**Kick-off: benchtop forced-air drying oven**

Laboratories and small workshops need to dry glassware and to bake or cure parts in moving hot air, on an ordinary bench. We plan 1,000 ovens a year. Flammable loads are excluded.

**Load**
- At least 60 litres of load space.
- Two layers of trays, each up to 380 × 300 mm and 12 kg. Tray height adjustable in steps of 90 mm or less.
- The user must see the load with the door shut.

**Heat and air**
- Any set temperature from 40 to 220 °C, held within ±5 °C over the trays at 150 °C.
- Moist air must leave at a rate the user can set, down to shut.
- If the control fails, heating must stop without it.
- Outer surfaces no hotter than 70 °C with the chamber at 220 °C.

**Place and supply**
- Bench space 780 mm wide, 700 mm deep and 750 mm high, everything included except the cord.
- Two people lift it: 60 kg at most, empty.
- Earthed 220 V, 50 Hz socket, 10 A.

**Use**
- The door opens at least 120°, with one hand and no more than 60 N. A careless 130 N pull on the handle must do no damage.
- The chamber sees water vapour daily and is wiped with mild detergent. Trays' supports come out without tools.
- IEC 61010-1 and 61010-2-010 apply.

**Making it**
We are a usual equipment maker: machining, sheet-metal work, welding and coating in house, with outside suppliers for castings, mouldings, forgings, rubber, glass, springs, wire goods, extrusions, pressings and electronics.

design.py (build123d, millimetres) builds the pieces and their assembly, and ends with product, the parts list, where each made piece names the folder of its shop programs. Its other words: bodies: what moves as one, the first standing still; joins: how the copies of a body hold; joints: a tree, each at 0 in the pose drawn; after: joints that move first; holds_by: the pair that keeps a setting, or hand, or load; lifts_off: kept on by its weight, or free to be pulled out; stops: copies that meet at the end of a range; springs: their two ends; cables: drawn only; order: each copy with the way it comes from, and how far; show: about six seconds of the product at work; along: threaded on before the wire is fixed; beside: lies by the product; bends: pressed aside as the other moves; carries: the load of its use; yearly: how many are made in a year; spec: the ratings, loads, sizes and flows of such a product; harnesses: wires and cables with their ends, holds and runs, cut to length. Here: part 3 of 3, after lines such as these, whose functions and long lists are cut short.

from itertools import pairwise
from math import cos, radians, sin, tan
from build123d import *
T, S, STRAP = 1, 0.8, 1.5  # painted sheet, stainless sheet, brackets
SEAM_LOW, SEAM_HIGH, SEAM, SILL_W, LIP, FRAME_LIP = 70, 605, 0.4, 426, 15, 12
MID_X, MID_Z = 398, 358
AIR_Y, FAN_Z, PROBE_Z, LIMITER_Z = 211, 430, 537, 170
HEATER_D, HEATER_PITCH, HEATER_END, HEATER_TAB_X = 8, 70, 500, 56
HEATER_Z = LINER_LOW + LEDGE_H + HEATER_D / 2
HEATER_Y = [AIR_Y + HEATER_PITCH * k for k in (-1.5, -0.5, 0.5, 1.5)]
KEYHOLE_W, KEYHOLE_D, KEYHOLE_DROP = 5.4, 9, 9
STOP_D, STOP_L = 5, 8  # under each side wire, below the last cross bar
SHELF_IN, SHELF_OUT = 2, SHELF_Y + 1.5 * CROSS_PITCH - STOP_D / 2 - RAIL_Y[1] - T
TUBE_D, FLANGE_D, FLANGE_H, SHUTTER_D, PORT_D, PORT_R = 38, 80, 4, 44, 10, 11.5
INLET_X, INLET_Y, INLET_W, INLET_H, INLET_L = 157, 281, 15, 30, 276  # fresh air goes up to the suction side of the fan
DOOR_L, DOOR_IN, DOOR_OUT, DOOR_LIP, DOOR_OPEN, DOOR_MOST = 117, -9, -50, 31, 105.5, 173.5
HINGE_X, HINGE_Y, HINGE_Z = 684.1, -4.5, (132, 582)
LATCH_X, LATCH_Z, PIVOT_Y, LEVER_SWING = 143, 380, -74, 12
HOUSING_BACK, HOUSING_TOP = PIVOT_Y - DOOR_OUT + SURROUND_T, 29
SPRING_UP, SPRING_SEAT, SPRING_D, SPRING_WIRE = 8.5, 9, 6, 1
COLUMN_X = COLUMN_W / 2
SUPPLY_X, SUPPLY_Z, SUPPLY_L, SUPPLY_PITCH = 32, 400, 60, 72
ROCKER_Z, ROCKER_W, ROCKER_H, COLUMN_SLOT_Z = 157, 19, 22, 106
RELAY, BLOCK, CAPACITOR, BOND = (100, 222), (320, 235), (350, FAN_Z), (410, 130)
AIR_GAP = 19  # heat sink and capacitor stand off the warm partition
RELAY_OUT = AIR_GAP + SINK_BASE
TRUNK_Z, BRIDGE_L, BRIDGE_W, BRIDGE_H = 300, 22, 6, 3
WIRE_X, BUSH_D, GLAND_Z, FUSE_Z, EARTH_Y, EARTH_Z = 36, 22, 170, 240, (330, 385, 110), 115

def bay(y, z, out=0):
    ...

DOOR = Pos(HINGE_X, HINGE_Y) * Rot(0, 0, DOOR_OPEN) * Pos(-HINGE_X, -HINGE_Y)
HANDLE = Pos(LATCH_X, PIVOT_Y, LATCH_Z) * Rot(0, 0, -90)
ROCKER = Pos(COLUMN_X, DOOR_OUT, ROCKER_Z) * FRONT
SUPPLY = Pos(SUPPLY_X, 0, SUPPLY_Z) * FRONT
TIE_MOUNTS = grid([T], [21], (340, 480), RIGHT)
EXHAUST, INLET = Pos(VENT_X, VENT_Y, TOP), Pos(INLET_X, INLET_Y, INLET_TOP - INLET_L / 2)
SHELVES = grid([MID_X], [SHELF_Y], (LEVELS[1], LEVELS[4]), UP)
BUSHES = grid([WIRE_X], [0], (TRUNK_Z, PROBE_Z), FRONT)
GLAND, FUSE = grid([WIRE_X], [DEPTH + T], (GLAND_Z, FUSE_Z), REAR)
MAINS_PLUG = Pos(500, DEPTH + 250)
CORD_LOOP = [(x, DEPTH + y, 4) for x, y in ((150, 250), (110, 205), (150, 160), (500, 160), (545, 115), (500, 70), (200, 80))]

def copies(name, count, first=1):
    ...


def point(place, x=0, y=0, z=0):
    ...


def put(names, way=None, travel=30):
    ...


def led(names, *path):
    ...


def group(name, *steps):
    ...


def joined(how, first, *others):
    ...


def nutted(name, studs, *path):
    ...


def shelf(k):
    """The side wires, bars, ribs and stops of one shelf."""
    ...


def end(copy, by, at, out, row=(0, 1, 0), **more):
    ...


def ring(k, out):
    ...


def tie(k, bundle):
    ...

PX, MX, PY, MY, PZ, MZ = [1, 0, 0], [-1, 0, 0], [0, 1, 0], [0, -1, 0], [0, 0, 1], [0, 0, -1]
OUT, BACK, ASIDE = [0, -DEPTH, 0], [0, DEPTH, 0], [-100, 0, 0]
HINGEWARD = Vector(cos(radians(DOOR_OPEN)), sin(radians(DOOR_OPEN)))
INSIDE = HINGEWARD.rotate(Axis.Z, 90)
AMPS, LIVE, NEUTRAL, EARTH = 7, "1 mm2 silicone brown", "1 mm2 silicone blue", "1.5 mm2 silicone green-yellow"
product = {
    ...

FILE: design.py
    "bodies": {
        "cabinet": ["Base-1"],
        "door": ["Door pan-1", "Inner panel-1", "Handle plate-1", "Surround-1", "Handle housing-1", "Pivot pin-1", "Latch spring-1",
                 *copies("Long glazing bar", 2), *copies("Short glazing bar", 2),
                 *copies("Nut plate", 2, 3), *copies("Door leaf", 2), *copies("Door screw", 4), *copies("Panel screw", 14), *copies("Rivet", 10),
                 *copies("Door lip", 2), *copies("Long seal", 4), *copies("Short seal", 4), *copies("Pane", 2), *copies("Long spacer", 2), *copies("Short spacer", 2),
                 "Latch wool-1", "Hinge wool-1", "Lower door wool-1", "Upper door wool-1", *copies("Surround screw", 6), *copies("Housing screw", 2)],
        "lever": ["Lever-1", "Latch arm-1", "Latch arm-2", "Latch pin-1", "Drive pin-1"],
        "shutter": ["Shutter-1", "Vent knob-1", "Lock nut-1", "Vent spring-1"],
        "rotor": ["Motor shaft-1", "Blower wheel-1", "Wheel ring-1", "Wheel hub-1", "Set screw-1", "Jam nut-1"],
        "rocker": ["Rocker-1"],
        "lower shelf": sum(shelf(0), []),
        "upper shelf": sum(shelf(1), []),
    },
    "joins": [
        # TIG seams on edges, spot welds on laps, resistance welds at the shelves' crossings
        *joined("weld", "Base-1", "Shell-1", "Front rail-1", *copies("Base channel", 2)),
        *[[f"{name}-{k + 1}", f"Base channel-{k % 2 + 1}", "weld"] for name in ("Liner leg", "Weld nut") for k in range(4)],
        *joined("weld", "Shell-1", "Front rail-2", "Front frame-1", *copies("Nut plate", 2)),
        *joined("weld", "Front frame-1", "Sill-1", "Latch post-1", "Keeper plate-1", *copies("Front rail", 2)),
        ["Sill-1", "Front rail-1", "weld"], ["Keeper plate-1", "Latch post-1", "weld"], ["Keeper shank-1", "Keeper-1", "weld"],
        *joined("weld", "Liner tub-1", "Liner hood-1", "Liner front-1", "Ledge-2", "Liner stud-1", "Washer retainer-1"), ["Ledge-1", "Liner hood-1", "weld"],
        *joined("weld", "Liner front-1", "Throat-1", "Liner hood-1"),
        *joined("weld", "Liner back-1", "Liner tub-1", "Liner hood-1"),
        *joined("weld", "Door pan-1", "Handle plate-1", *copies("Nut plate", 2, 3), *copies("Door lip", 2)),
        *joined("weld", "Latch pin-1", *copies("Latch arm", 2)),
        *[[a, b, "weld"] for a in copies("Long spacer", 2) for b in copies("Short spacer", 2)],
        *[[bar, wire, "weld"] for sides, bars, ribs, stops in map(shelf, (0, 1)) for bar in bars for wire in sides + ribs],
        *[[stop, wire, "weld"] for sides, bars, ribs, stops in map(shelf, (0, 1)) for stop, wire in zip(stops, sides)],
        ["Fan shroud-1", "Baffle-1", "weld"], ["Column cap-1", "Column-1", "weld"], *joined("weld", "Blower wheel-1", "Wheel hub-1", "Wheel ring-1"),
        ["Vent knob-1", "Shutter-1", "weld"], ["Floor rib-1", "Floor plate-1", "weld"], ["Motor bracket-1", "Partition-1", "weld"],
        # both air tubes are welded all round from inside the chamber and pickled; they float in the cabinet's holes
        ["Exhaust tube-1", "Liner hood-1", "weld"], ["Inlet tube-1", "Liner tub-1", "weld"],
        # clinch parts are squeezed into the sheet, which flows into their undercut; that is not drawn
        *joined("press", "Liner tub-1", *copies("Liner nut", 4)), *joined("press", "Ledge-1", *copies("Liner nut", 2, 5)),
        *joined("press", "Baffle-1", *copies("Rail nut", 6)), *joined("press", "Liner hood-1", *copies("Rail nut", 6, 7)),
        *joined("press", "Partition-1", "Earth stud-4", *copies("Clinch nut", 4), *copies("Standoff", 5)),
        *joined("press", "Column-1", *copies("Column stud", 2)), *joined("press", "Column cap-1", *copies("Column stud", 2, 3)),
        *joined("press", "Drive pin-1", "Lever-1", *copies("Latch arm", 2)),
        *joined("press", "Base-1", *copies("Earth stud", 3)),
        *[[stud, panel, "press"] for stud, panel in zip(copies("Earth stud", 3, 5), ("Rear cover-1", "Column-1", "Side cover-1"))],
        ["Pivot pin-1", "Handle housing-1", "press"],  # its knurl and the drive pin's spring oversize are not drawn
        ["Gasket-1", "Throat-1", "press"], ["Roof grommet-1", "Shell-1", "snap"],
        ["Overlay-1", "Bezel-1", "glue"], *joined("glue", "Shell-1", *copies("Tie mount", 2)),
        *joined("snap", "Front frame-1", *copies("Blanking plug", 2), *copies("Grommet", 2)),
        ["Switch body-1", "Column-1", "snap"], ["Display-1", "Control board-1", "solder"],
    ],
    "joints": [
        {"name": "door", "type": "hinge", "on": "cabinet", "moves": "door", "at": [HINGE_X, HINGE_Y, MID_Z], "axis": PZ,
         "range": [-DOOR_OPEN, DOOR_MOST - DOOR_OPEN], "after": {"lever": LEVER_SWING}, "holds_by": "hand"},
        {"name": "lever", "type": "hinge", "on": "door", "moves": "lever", "at": point(DOOR * HANDLE), "axis": -HINGEWARD, "range": [0, LEVER_SWING]},
        {"name": "shutter", "type": "hinge", "on": "cabinet", "moves": "shutter", "at": point(EXHAUST, z=FLANGE_H), "axis": PZ,
         "holds_by": ["Vent spring-1", "Vent flange-1"]},
        {"name": "fan", "type": "hinge", "on": "cabinet", "moves": "rotor", "at": point(bay(AIR_Y, FAN_Z, 25)), "axis": PX},
        {"name": "power", "type": "hinge", "on": "cabinet", "moves": "rocker", "at": point(ROCKER), "axis": MX, "range": [0, 18],
         "holds_by": ["Switch body-1", "Rocker-1"]},
        # the six keys bend the overlay and have no joints
        # a shelf slides freely to its stops; with its back lifted over the rear rails it comes right out, carried by hand
        *[{"name": name, "type": "slide", "on": "cabinet", "moves": name, "at": point(place), "axis": MY, "range": [-SHELF_IN, SHELF_OUT], "lifts_off": True}
          for name, place in zip(("lower shelf", "upper shelf"), SHELVES)],
    ],
    "stops": [
        {"joint": "door", "at": -DOOR_OPEN, "between": ["Inner panel-1", "Gasket-1"]},
        {"joint": "door", "at": DOOR_MOST - DOOR_OPEN, "between": ["Door screw-1", "Post screw-1"]},  # the hinges bind; there is no stay
        *[{"joint": name, "at": at, "between": [shelf(k)[wire][1], stop]} for k, name in enumerate(("lower shelf", "upper shelf"))
          for at, wire, stop in ((-SHELF_IN, 0, "Liner back-1"), (SHELF_OUT, 3, "Shelf rail-4"))],
        {"joint": "lever", "at": 0, "between": ["Latch arm-1", "Door pan-1"]},
        {"joint": "lever", "at": LEVER_SWING, "between": ["Latch arm-1", "Door pan-1"]},
    ],
    "bends": [["Gasket-1", "Inner panel-1"]],  # the shut door flattens the bulb by a quarter
    "springs": [{"copy": "Latch spring-1", "from": ["door", point(DOOR * HANDLE, HOUSING_BACK, 0, SPRING_UP)],
                 "to": ["lever", point(DOOR * HANDLE, SPRING_SEAT, 0, SPRING_UP)]}],
    "order": [
        put("Base-1"), put(copies("Base channel", 2), PZ), put(copies("Weld nut", 4) + copies("Liner leg", 4), PZ), put("Front rail-1", MY),
        group("shell", put("Shell-1"), put(copies("Nut plate", 2), MX), put("Front rail-2", MY)), put("@shell", PZ, 100),
        group("frame", put("Front frame-1"), put(["Sill-1", "Latch post-1"], PY), put("Keeper plate-1", PY)), put("@frame", MY),
        put(copies("Foot", 4) + copies("Earth stud", 3), MZ),
        put(copies("Blanking plug", 2) + copies("Grommet", 2), MY),
        # the cabinet lies on its face while the wool is laid and the liner is lowered in
        *[led(f"{strip} wool-1", [0, LIP, 0], [0, 0, 50], BACK) for strip in ("Lower jamb", "Sill")],
        put("Upper jamb wool-1", PY, 500), led("Right jamb wool-1", [0, 40, 0], [-20, 0, 0], BACK),
        led("Right wool-1", [-20, 0, 0], BACK), led("Roof wool-1", [0, 0, -50], BACK), led("Floor wool-1", [0, 0, 90], BACK),
        group("ledge", put("Ledge-1"), put(copies("Liner nut", 2, 5), MZ)),
        group("hood", put("Liner hood-1"), put(copies("Rail nut", 6, 7), PX), put("@ledge", MX)),
        group("retainer", put("Washer retainer-1"), put(["Shaft washer-1", *copies("Stem washer", 2)], PX)),
        group("liner", put("Liner tub-1"), put(copies("Liner nut", 4), MX), put("@retainer", MX), put("Ledge-2", PZ, 500), put("@hood", PZ, 500),
              put("Liner back-1", PY), put("Liner front-1", MY), put("Throat-1", MY), put("Liner stud-1", MX)),
        put("@liner", PY, 500), led(copies("Liner screw", 2), [0, 0, 60], [60, 0, 0], OUT), led(copies("Liner screw", 2, 3), [0, 0, 60], OUT),
        led("Inlet tube-1", [0, 0, 110], [80, 0, 0], OUT), put("Exhaust tube-1", PZ, 70), put("Roof grommet-1", PZ),
        led("Heater-1", [70, 0, 0], [0, 0, 100], [45, 0, 0], OUT), put(copies("Heater nut", 2), MX, 130),
        led("Left wool-1", [-60, 0, 0], BACK), put("Back wool-1", PY, 100),
        group("partition", put("Partition-1"), put(copies("Clinch nut", 4) + copies("Standoff", 5) + ["Earth stud-4"], PX), put("Motor bracket-1", MX)),
        led("@partition", [-22, 0, 0], [0, 500, 0]), put(copies("Partition screw", 3), MY),
        group("shutter", put("Shutter-1"), put("Vent knob-1", PZ)),
        group("exhaust", put("Vent flange-1"), put("@shutter", PZ), put("Vent spring-1", MZ), put("Lock nut-1", MZ)),
        put("@exhaust", PZ, 70), put(copies("Vent screw", 3), PZ),
        put(["Motor-1", "Motor shaft-1"], MX, 150), put(copies("Motor washer", 4), MX), put(copies("Motor screw", 4), MX),
        group("wheel", put("Blower wheel-1"), put(["Wheel hub-1", "Wheel ring-1"], PX),
              *[led(name, [0, 0, -12], [40, 0, 0]) for name in ("Set screw-1", "Jam nut-1")]), led("@wheel", [150, 0, 0], OUT),
        group("baffle", put("Baffle-1"), put(copies("Rail nut", 6), MX, 60), put("Fan shroud-1", MX, 60)),
        led("@baffle", [100, 0, 0], [0, 0, 18], OUT), *[led(copies(f"Baffle {kind}", 4), [100, 0, 0], OUT) for kind in ("washer", "screw")],
        group("floor", put("Floor plate-1"), put("Floor rib-1", MZ)),
        led("@floor", [0, 0, 35], OUT), put(copies("Floor screw", 2), PZ),
        *[led(copies("Rail stud", 4, first), [x, 0, 0], OUT) for first, x in ((1, 40), (5, -40))],
        *[led(copies("Shelf rail", 2, first), [0, 0, KEYHOLE_DROP], [x, 0, 0], OUT) for first, x in ((1, 40), (3, -40))],
        *[led(copies("Thumb screw", 2, first), [x, 0, 0], OUT) for first, x in ((1, 40), (3, -40))],
        put("Power supply-1", MY), put(copies("Supply screw", 2), MY), led(copies("Tie mount", 2), [5, 0, 0], [0, 60, 0], ASIDE),
        put(["Probe-1", "Limiter-1", "Heat sink-1", "Terminal block-1", "Capacitor-1"], MX, 220), put(copies("Bay screw", 6) + copies("Standoff screw", 5), MX),
        put("Relay-1", MX, 80), put(copies("Relay screw", 2), MX), *nutted("Earth", [1, 2, 3], [0, 0, 80], ASIDE),
        *nutted("Earth", [4], ASIDE), put("Earth nut-8", MX),
        group("rear", put("Rear cover-1"), put(["Cord gland-1", "Fuse holder-1", "Earth stud-5"], PY, 40),
              put(["Gland nut-1", "Fuse nut-1"], MY, 40), *nutted("Earth", [5], OUT)),
        put("@rear", PY, 50), put(copies("Rear screw", 13), PY), put("Mains plug-1", PZ),
        group("board", put("Control board-1"), put("Display-1", MY), put(copies("Display screw", 4), PY)),
        group("cap", put("Column cap-1"), put(copies("Column stud", 2, 3), MY)),
        group("column", put("Column-1"), led(["Earth stud-6", *copies("Column stud", 2)], [0, -20, 0], [0, 0, 40], BACK), put("@cap", PZ, 80),
              *nutted("Earth", [6], BACK), put("Bezel-1", MY), put("Overlay-1", MY), put("@board", PY, 60),
              put(copies("Bezel clamp", 4), PY, 60), put(copies("Board screw", 4), PY, 60), put(["Switch body-1", "Rocker-1"], MY)),
        put("@column", MY, 60), *nutted("Column", [1, 2], [0, 55, 0], [0, 0, 30], ASIDE), *nutted("Column", [3, 4], [0, 55, 0], [0, 0, -60], ASIDE),
        *nutted("Terminal", [1, 2, 3], [0, 0, 80], ASIDE), *nutted("Terminal", [4, 8], ASIDE),
        *nutted("Terminal", [5], [0, -50, 0], ASIDE), *nutted("Terminal", [6], [0, 50, 0], [0, 0, 20], ASIDE),
        # the cover's ring terminal goes under its nut while the cover is held beside the bay
        group("side", put("Side cover-1"), put("Earth stud-7", MX), *nutted("Earth", [7], [30, 0, 0]), *nutted("Terminal", [7], [30, 0, 0])),
        put("@side", MX), put(copies("Side screw", 6), MX),
        group("keeper", put("Keeper-1"), put("Keeper shank-1", PY), put("Keeper nut-1", PY)),
        *[group(f"shelf {k + 1}", put(shelf(k)[1]), put(shelf(k)[0], MZ), put(shelf(k)[2], PZ), put(shelf(k)[3], MZ)) for k in (0, 1)],
        group("fork", put("Latch pin-1"), put("Latch arm-1", -HINGEWARD), put("Latch arm-2", HINGEWARD)),
        group("lever", put("Lever-1"), put("@fork", INSIDE), put("Drive pin-1", HINGEWARD)),
        group("handle", put("Handle housing-1"), put("@lever", -INSIDE, 80), put("Pivot pin-1", HINGEWARD), put("Latch spring-1", INSIDE, 70)),
        *[group(f"pane {k}", put(f"Pane-{k}"), put(f"Long seal-{2 * k - 1}", -HINGEWARD), put(f"Long seal-{2 * k}", HINGEWARD),
                put(f"Short seal-{2 * k - 1}", PZ), put(f"Short seal-{2 * k}", MZ)) for k in (1, 2)],
        group("spacer", put(copies("Long spacer", 2)), put(copies("Short spacer", 2), INSIDE)),
        group("panel", put("Inner panel-1"), *[put(layer, -INSIDE) for layer in ("@pane 1", "@spacer", "@pane 2")],
              *[put(copies(f"{bar} glazing bar", 2), -INSIDE, 50) for bar in ("Long", "Short")], put(copies("Rivet", 10), INSIDE)),
        *[group(f"hinge {k}", put(f"Frame leaf-{k}"), put(f"Door leaf-{k}", PX), put(f"Hinge pin-{k}", PZ, 60)) for k in (1, 2)],
        group("door", put("Door pan-1"), put(copies("Nut plate", 2, 3), -HINGEWARD, 40), put(copies("Door lip", 2), INSIDE),
              led("Handle plate-1", HINGEWARD * 35, INSIDE * 50), put("Surround-1", -INSIDE),
              put(copies("Surround screw", 6), INSIDE), put("@handle", -INSIDE, 50), put(copies("Housing screw", 2), INSIDE, 70),
              led("Latch wool-1", HINGEWARD * 35, INSIDE * 50), led("Hinge wool-1", HINGEWARD * -35, INSIDE * 50),
              put(["Lower door wool-1", "Upper door wool-1"], INSIDE, 50),
              put("@panel", INSIDE, 50), put(copies("Panel screw", 14), INSIDE),
              put("@hinge 1", HINGEWARD), put("@hinge 2", HINGEWARD), put(copies("Door screw", 4), HINGEWARD, 10)),
        put("@door", PX, 60), put(copies("Post screw", 4), PX, 10), put("Gasket-1", MY), put("@keeper", MY),
        *[led(f"@shelf {k}", [0, 0, STOP_D + 1], OUT) for k in (1, 2)],
    ],
    "beside": ["Mains plug-1"],
    "harnesses": [
        {"name": "Cord", "after": "Mains plug-1",
         "ends": {
             "plug": end("Mains plug-1", "mould", point(MAINS_PLUG, -18, 0, 15), MX),
             "jacket": {"by": "strip", "at": point(GLAND, z=-40), "along": MY},
             "live": end("Fuse holder-1", "spade 4.8", point(FUSE, -3.5, 0, -30), MY, PZ),
             "neutral": end("Terminal block-1", "ferrule", point(bay(*BLOCK, 9), -12, -11), MZ),
             "earth": ring(0, PY) | {"fitted_in_place": True}},
         "holds": {"gland": {"by": "Cord gland-1", "at": point(GLAND, z=17), "along": PY}},
         "runs": [["plug", 1500, *CORD_LOOP, "gland", 57, "jacket"], ["jacket", 190, "earth"],
                  {"via": ["jacket", 95, "live"], "cover": "sleeve"}, {"via": ["jacket", 135, "neutral"], "cover": "sleeve"}],
         "cables": [{"kind": "3x1 cable", "d": 6.3, "from": "plug", "to": "jacket",
                     "cores": [["L", "1", "1", "brown", AMPS], ["N", "2", "2", "blue", AMPS], ["PE", "3", "3", "green-yellow", 0]]}],
         "wires": [["L", "jacket.1", "live.1", "1 mm2 brown", AMPS], ["N", "jacket.2", "neutral.1", "1 mm2 blue", AMPS],
                   ["PE", "jacket.3", "earth.1", "1 mm2 green-yellow"]]},
        # the door has no wire of its own: it holds nothing electric, and earthed metal screens it from all live parts
        {"name": "Earth bond", "after": "Mains plug-1",
         "ends": {"cabinet": ring(1, PY), "partition": ring(3, MZ), "cover": ring(4, MZ), "liner": ring(7, MZ)},
         "runs": [["cabinet", 110, "partition"], ["cabinet", 130, "cover"], ["partition", 85, "liner"]],
         "wires": [["PE", f"{a}.1", f"{b}.1", EARTH] for a, b in pairwise(("cover", "cabinet", "partition", "liner"))]},
        {"name": "Front bond", "after": "Column nut-4",
         "ends": {"cabinet": ring(2, MY), "column": ring(5, PZ), "cover": ring(6, MZ)},
         "runs": [["cabinet", 145, "column"], ["cabinet", 200, "cover"]],
         "wires": [["PE", "cabinet.1", f"{panel}.1", EARTH] for panel in ("column", "cover")]},
        {"name": "Power", "after": "Mains plug-1",
         "ends": {
             "fuse": end("Fuse holder-1", "spade 4.8", point(FUSE, 3.5, 0, -30), MY, PZ),
             "block": end("Terminal block-1", "ferrule", point(bay(*BLOCK, 9), y=11), PZ, pitch=12),
             "loads": end("Terminal block-1", "ferrule", point(bay(*BLOCK, 9), 6, -11), MZ, pitch=12),
             "limiter": end("Limiter-1", "spade 6.3", point(bay(AIR_Y, LIMITER_Z + 17, 16)), PZ, pitch=20),
             "heater_l": end("Heater-1", "spade 6.3", [HEATER_TAB_X + 6, HEATER_Y[0], HEATER_Z], MX),
             "heater_n": end("Heater-1", "spade 6.3", [HEATER_TAB_X + 6, HEATER_Y[3], HEATER_Z], MX),
             "relay": end("Relay-1", "ferrule", point(bay(*RELAY, RELAY_OUT + 14), y=-19), MZ, pitch=28),
             "motor": end("Motor-1", "lead", point(bay(AIR_Y, FAN_Z - 40, 40)), MZ),
             "switch": end("Switch body-1", "spade 4.8", point(ROCKER, z=-15), PY, PX,
                           pins={str(k): point(ROCKER * p, z=-15) for k, p in enumerate(GridLocations(10, 12, 2, 2), 1)}),
             "supply": end("Power supply-1", "ferrule", point(SUPPLY, 0, -SUPPLY_L / 2, 14), MZ, PX, pitch=10)},
         "holds": {f"tie{k}": tie(k, 8) for k in range(4)} | {"tie5": tie(5, 3), "column": {"at": point(BUSHES[0], z=10), "along": MY}},
         "runs": [["fuse", 150, "tie0", 52, "tie1", 102, "tie2", 77, "tie3", 100, "column"],
                  ["tie0", 65, "block"], ["tie1", 145, "loads"], ["tie1", 120, "motor"],
                  ["tie2", 140, "limiter"], ["limiter", 75, "tie5", 120, "relay"],
                  # glass-fibre sleeves at the heater's cold ends
                  {"via": ["relay", 90, "heater_l"], "cover": "white sleeve"}, {"via": ["loads", 115, "heater_n"], "cover": "white sleeve"},
                  ["column", 165, [WIRE_X, -25, TRUNK_Z - 30], [COLUMN_X, -10, ROCKER_Z + 30], "switch"],
                  ["column", 100, [WIRE_X, -28, TRUNK_Z + 25], "supply"]],
         "wires": [["L_FUSED", "fuse.1", "switch.1", LIVE, AMPS], ["N", "block.3", "switch.3", NEUTRAL, AMPS],
                   ["L_ON", "switch.2", "block.1", LIVE, AMPS], ["N_ON", "switch.4", "block.2", NEUTRAL, AMPS],
                   ["L_ON", "block.1", "supply.1", LIVE, 0.05], ["N_ON", "block.2", "supply.2", NEUTRAL, 0.05],
                   ["L_ON", "loads.1", "motor.1", LIVE, 0.2], ["N_ON", "loads.2", "motor.2", NEUTRAL, 0.2],
                   ["L_ON", "loads.1", "limiter.2", LIVE, AMPS], ["L_SAFE", "limiter.1", "relay.2", LIVE, AMPS],
                   ["L_HEAT", "relay.1", "heater_l.1", LIVE, AMPS], ["N_ON", "loads.2", "heater_n.1", NEUTRAL, AMPS]]},
        {"name": "Capacitor leads", "after": "Mains plug-1",
         "ends": {"winding": end("Motor-1", "lead", point(bay(AIR_Y + 40, FAN_Z, AIR_GAP + 12)), PY, PZ),
                  "capacitor": end("Capacitor-1", "spade 6.3", point(bay(*CAPACITOR, AIR_GAP + 12), 16), MY, PZ, pitch=12)},
         "runs": [["winding", 75, "capacitor"]],
         "wires": [["AUX1", "winding.1", "capacitor.1", "0.5 mm2 silicone black", 0.2], ["AUX2", "winding.2", "capacitor.2", "0.5 mm2 silicone red", 0.2]]},
        {"name": "Board supply", "after": "Mains plug-1",
         "ends": {"output": end("Power supply-1", "ferrule", point(SUPPLY, 0, SUPPLY_L / 2, 10), PZ, PX, pitch=5), "board": {"board": "Control board-1", "ref": "J1"}},
         "runs": [["output", 100, "board"]],
         "wires": [["+5V", "output.1", "board.1", "AWG24 red", 0.3], ["GND", "output.2", "board.2", "AWG24 black", 0.3]]},
        {"name": "Probe lead", "after": "Mains plug-1",
         "ends": {"probe": end("Probe-1", "lead", point(bay(AIR_Y - 5, PROBE_Z, 11)), MY, PZ), "sense": {"board": "Control board-1", "ref": "J2"}},
         "holds": {"tie4": tie(4, 2.4)},
         "runs": [["probe", 140, "tie4", 160, point(BUSHES[1], y=3), "sense"]],
         "wires": [[net, f"probe.{k}", f"sense.{k}", f"AWG24 PTFE {colour}", 0.01] for k, (net, colour) in enumerate((("RTD_F", "red"), ("RTD_A", "red"), ("RTD_B", "white")), 1)]},
        {"name": "Relay drive", "after": "Mains plug-1",
         "ends": {"input": end("Relay-1", "ferrule", point(bay(*RELAY, RELAY_OUT + 14), y=19), PZ, pitch=25), "drive": {"board": "Control board-1", "ref": "J3"}},
         "holds": {f"mount{k}": {"tie": f"Tie mount-{k}", "at": point(p, z=BRIDGE_H + T + 1.8), "along": PZ} for k, p in enumerate(TIE_MOUNTS, 1)},
         "runs": [["input", 140, "mount1", 142, "mount2", 125, point(BUSHES[1], y=-3), "drive"]],
         "wires": [["+5V", "drive.1", "input.1", "AWG22 silicone red", 0.02], ["DRIVE", "drive.2", "input.2", "AWG22 silicone black", 0.02]]},
    ],
    "carries": [{"on": shelf(k)[1], "newtons": 150} for k in (0, 1)],
    "show": [
        {"move": {"lever": LEVER_SWING}, "seconds": 0.3}, {"move": {"door": -DOOR_OPEN}, "seconds": 1.3}, {"move": {"lever": 0}, "seconds": 0.3},
        {"move": {"power": 18}, "seconds": 0.2}, {"light": True, "seconds": 0.3}, {"move": {"fan": 1440, "shutter": 60}, "seconds": 1.6, "steady": True},
        {"move": {"lever": LEVER_SWING}, "seconds": 0.3}, {"move": {"door": 0}, "seconds": 1.4}, {"move": {"lever": 0}, "seconds": 0.3},
        {"move": {"lower shelf": SHELF_OUT}, "seconds": 0.4}, {"move": {"lower shelf": 0}, "seconds": 0.4},
    ],
    "spec": {
        "volts": 220, "watts": 1550, "range_c": [30, 250], "rpm": 2800, "hot": {"Heater-1": 560},
        "grams": 56400,
        "mates": [],
        "wetted": ["Liner tub-1", "Liner hood-1", "Liner back-1", "Liner front-1", "Throat-1", "Baffle-1", "Fan shroud-1", "Floor plate-1",
                   "Blower wheel-1", "Wheel ring-1", "Wheel hub-1", "Motor shaft-1", "Heater-1", "Probe-1", "Limiter-1", "Exhaust tube-1",
                   "Vent flange-1", "Shutter-1", "Inlet tube-1", "Inner panel-1", "Gasket-1", "Pane-1", *copies("Long seal", 2),
                   *copies("Short seal", 2), *copies("Ledge", 2), *copies("Shelf rail", 4)],  # also shelves, fasteners and mica washers
        "meets": ["air", "water vapour"],
        "flows": [{"of": "air", "bar": 0, "in": point(INLET, z=10 - INLET_L / 2), "out": point(EXHAUST, PORT_R, 0, FLANGE_H + STRAP + 1),
                   "open": {"door": -DOOR_OPEN, "shutter": 0}, "shut": {"door": -DOOR_OPEN, "shutter": 60}, "bore": 8}],
        "loads": [{"joint": "lever", "newtons": 150}],
    },
}
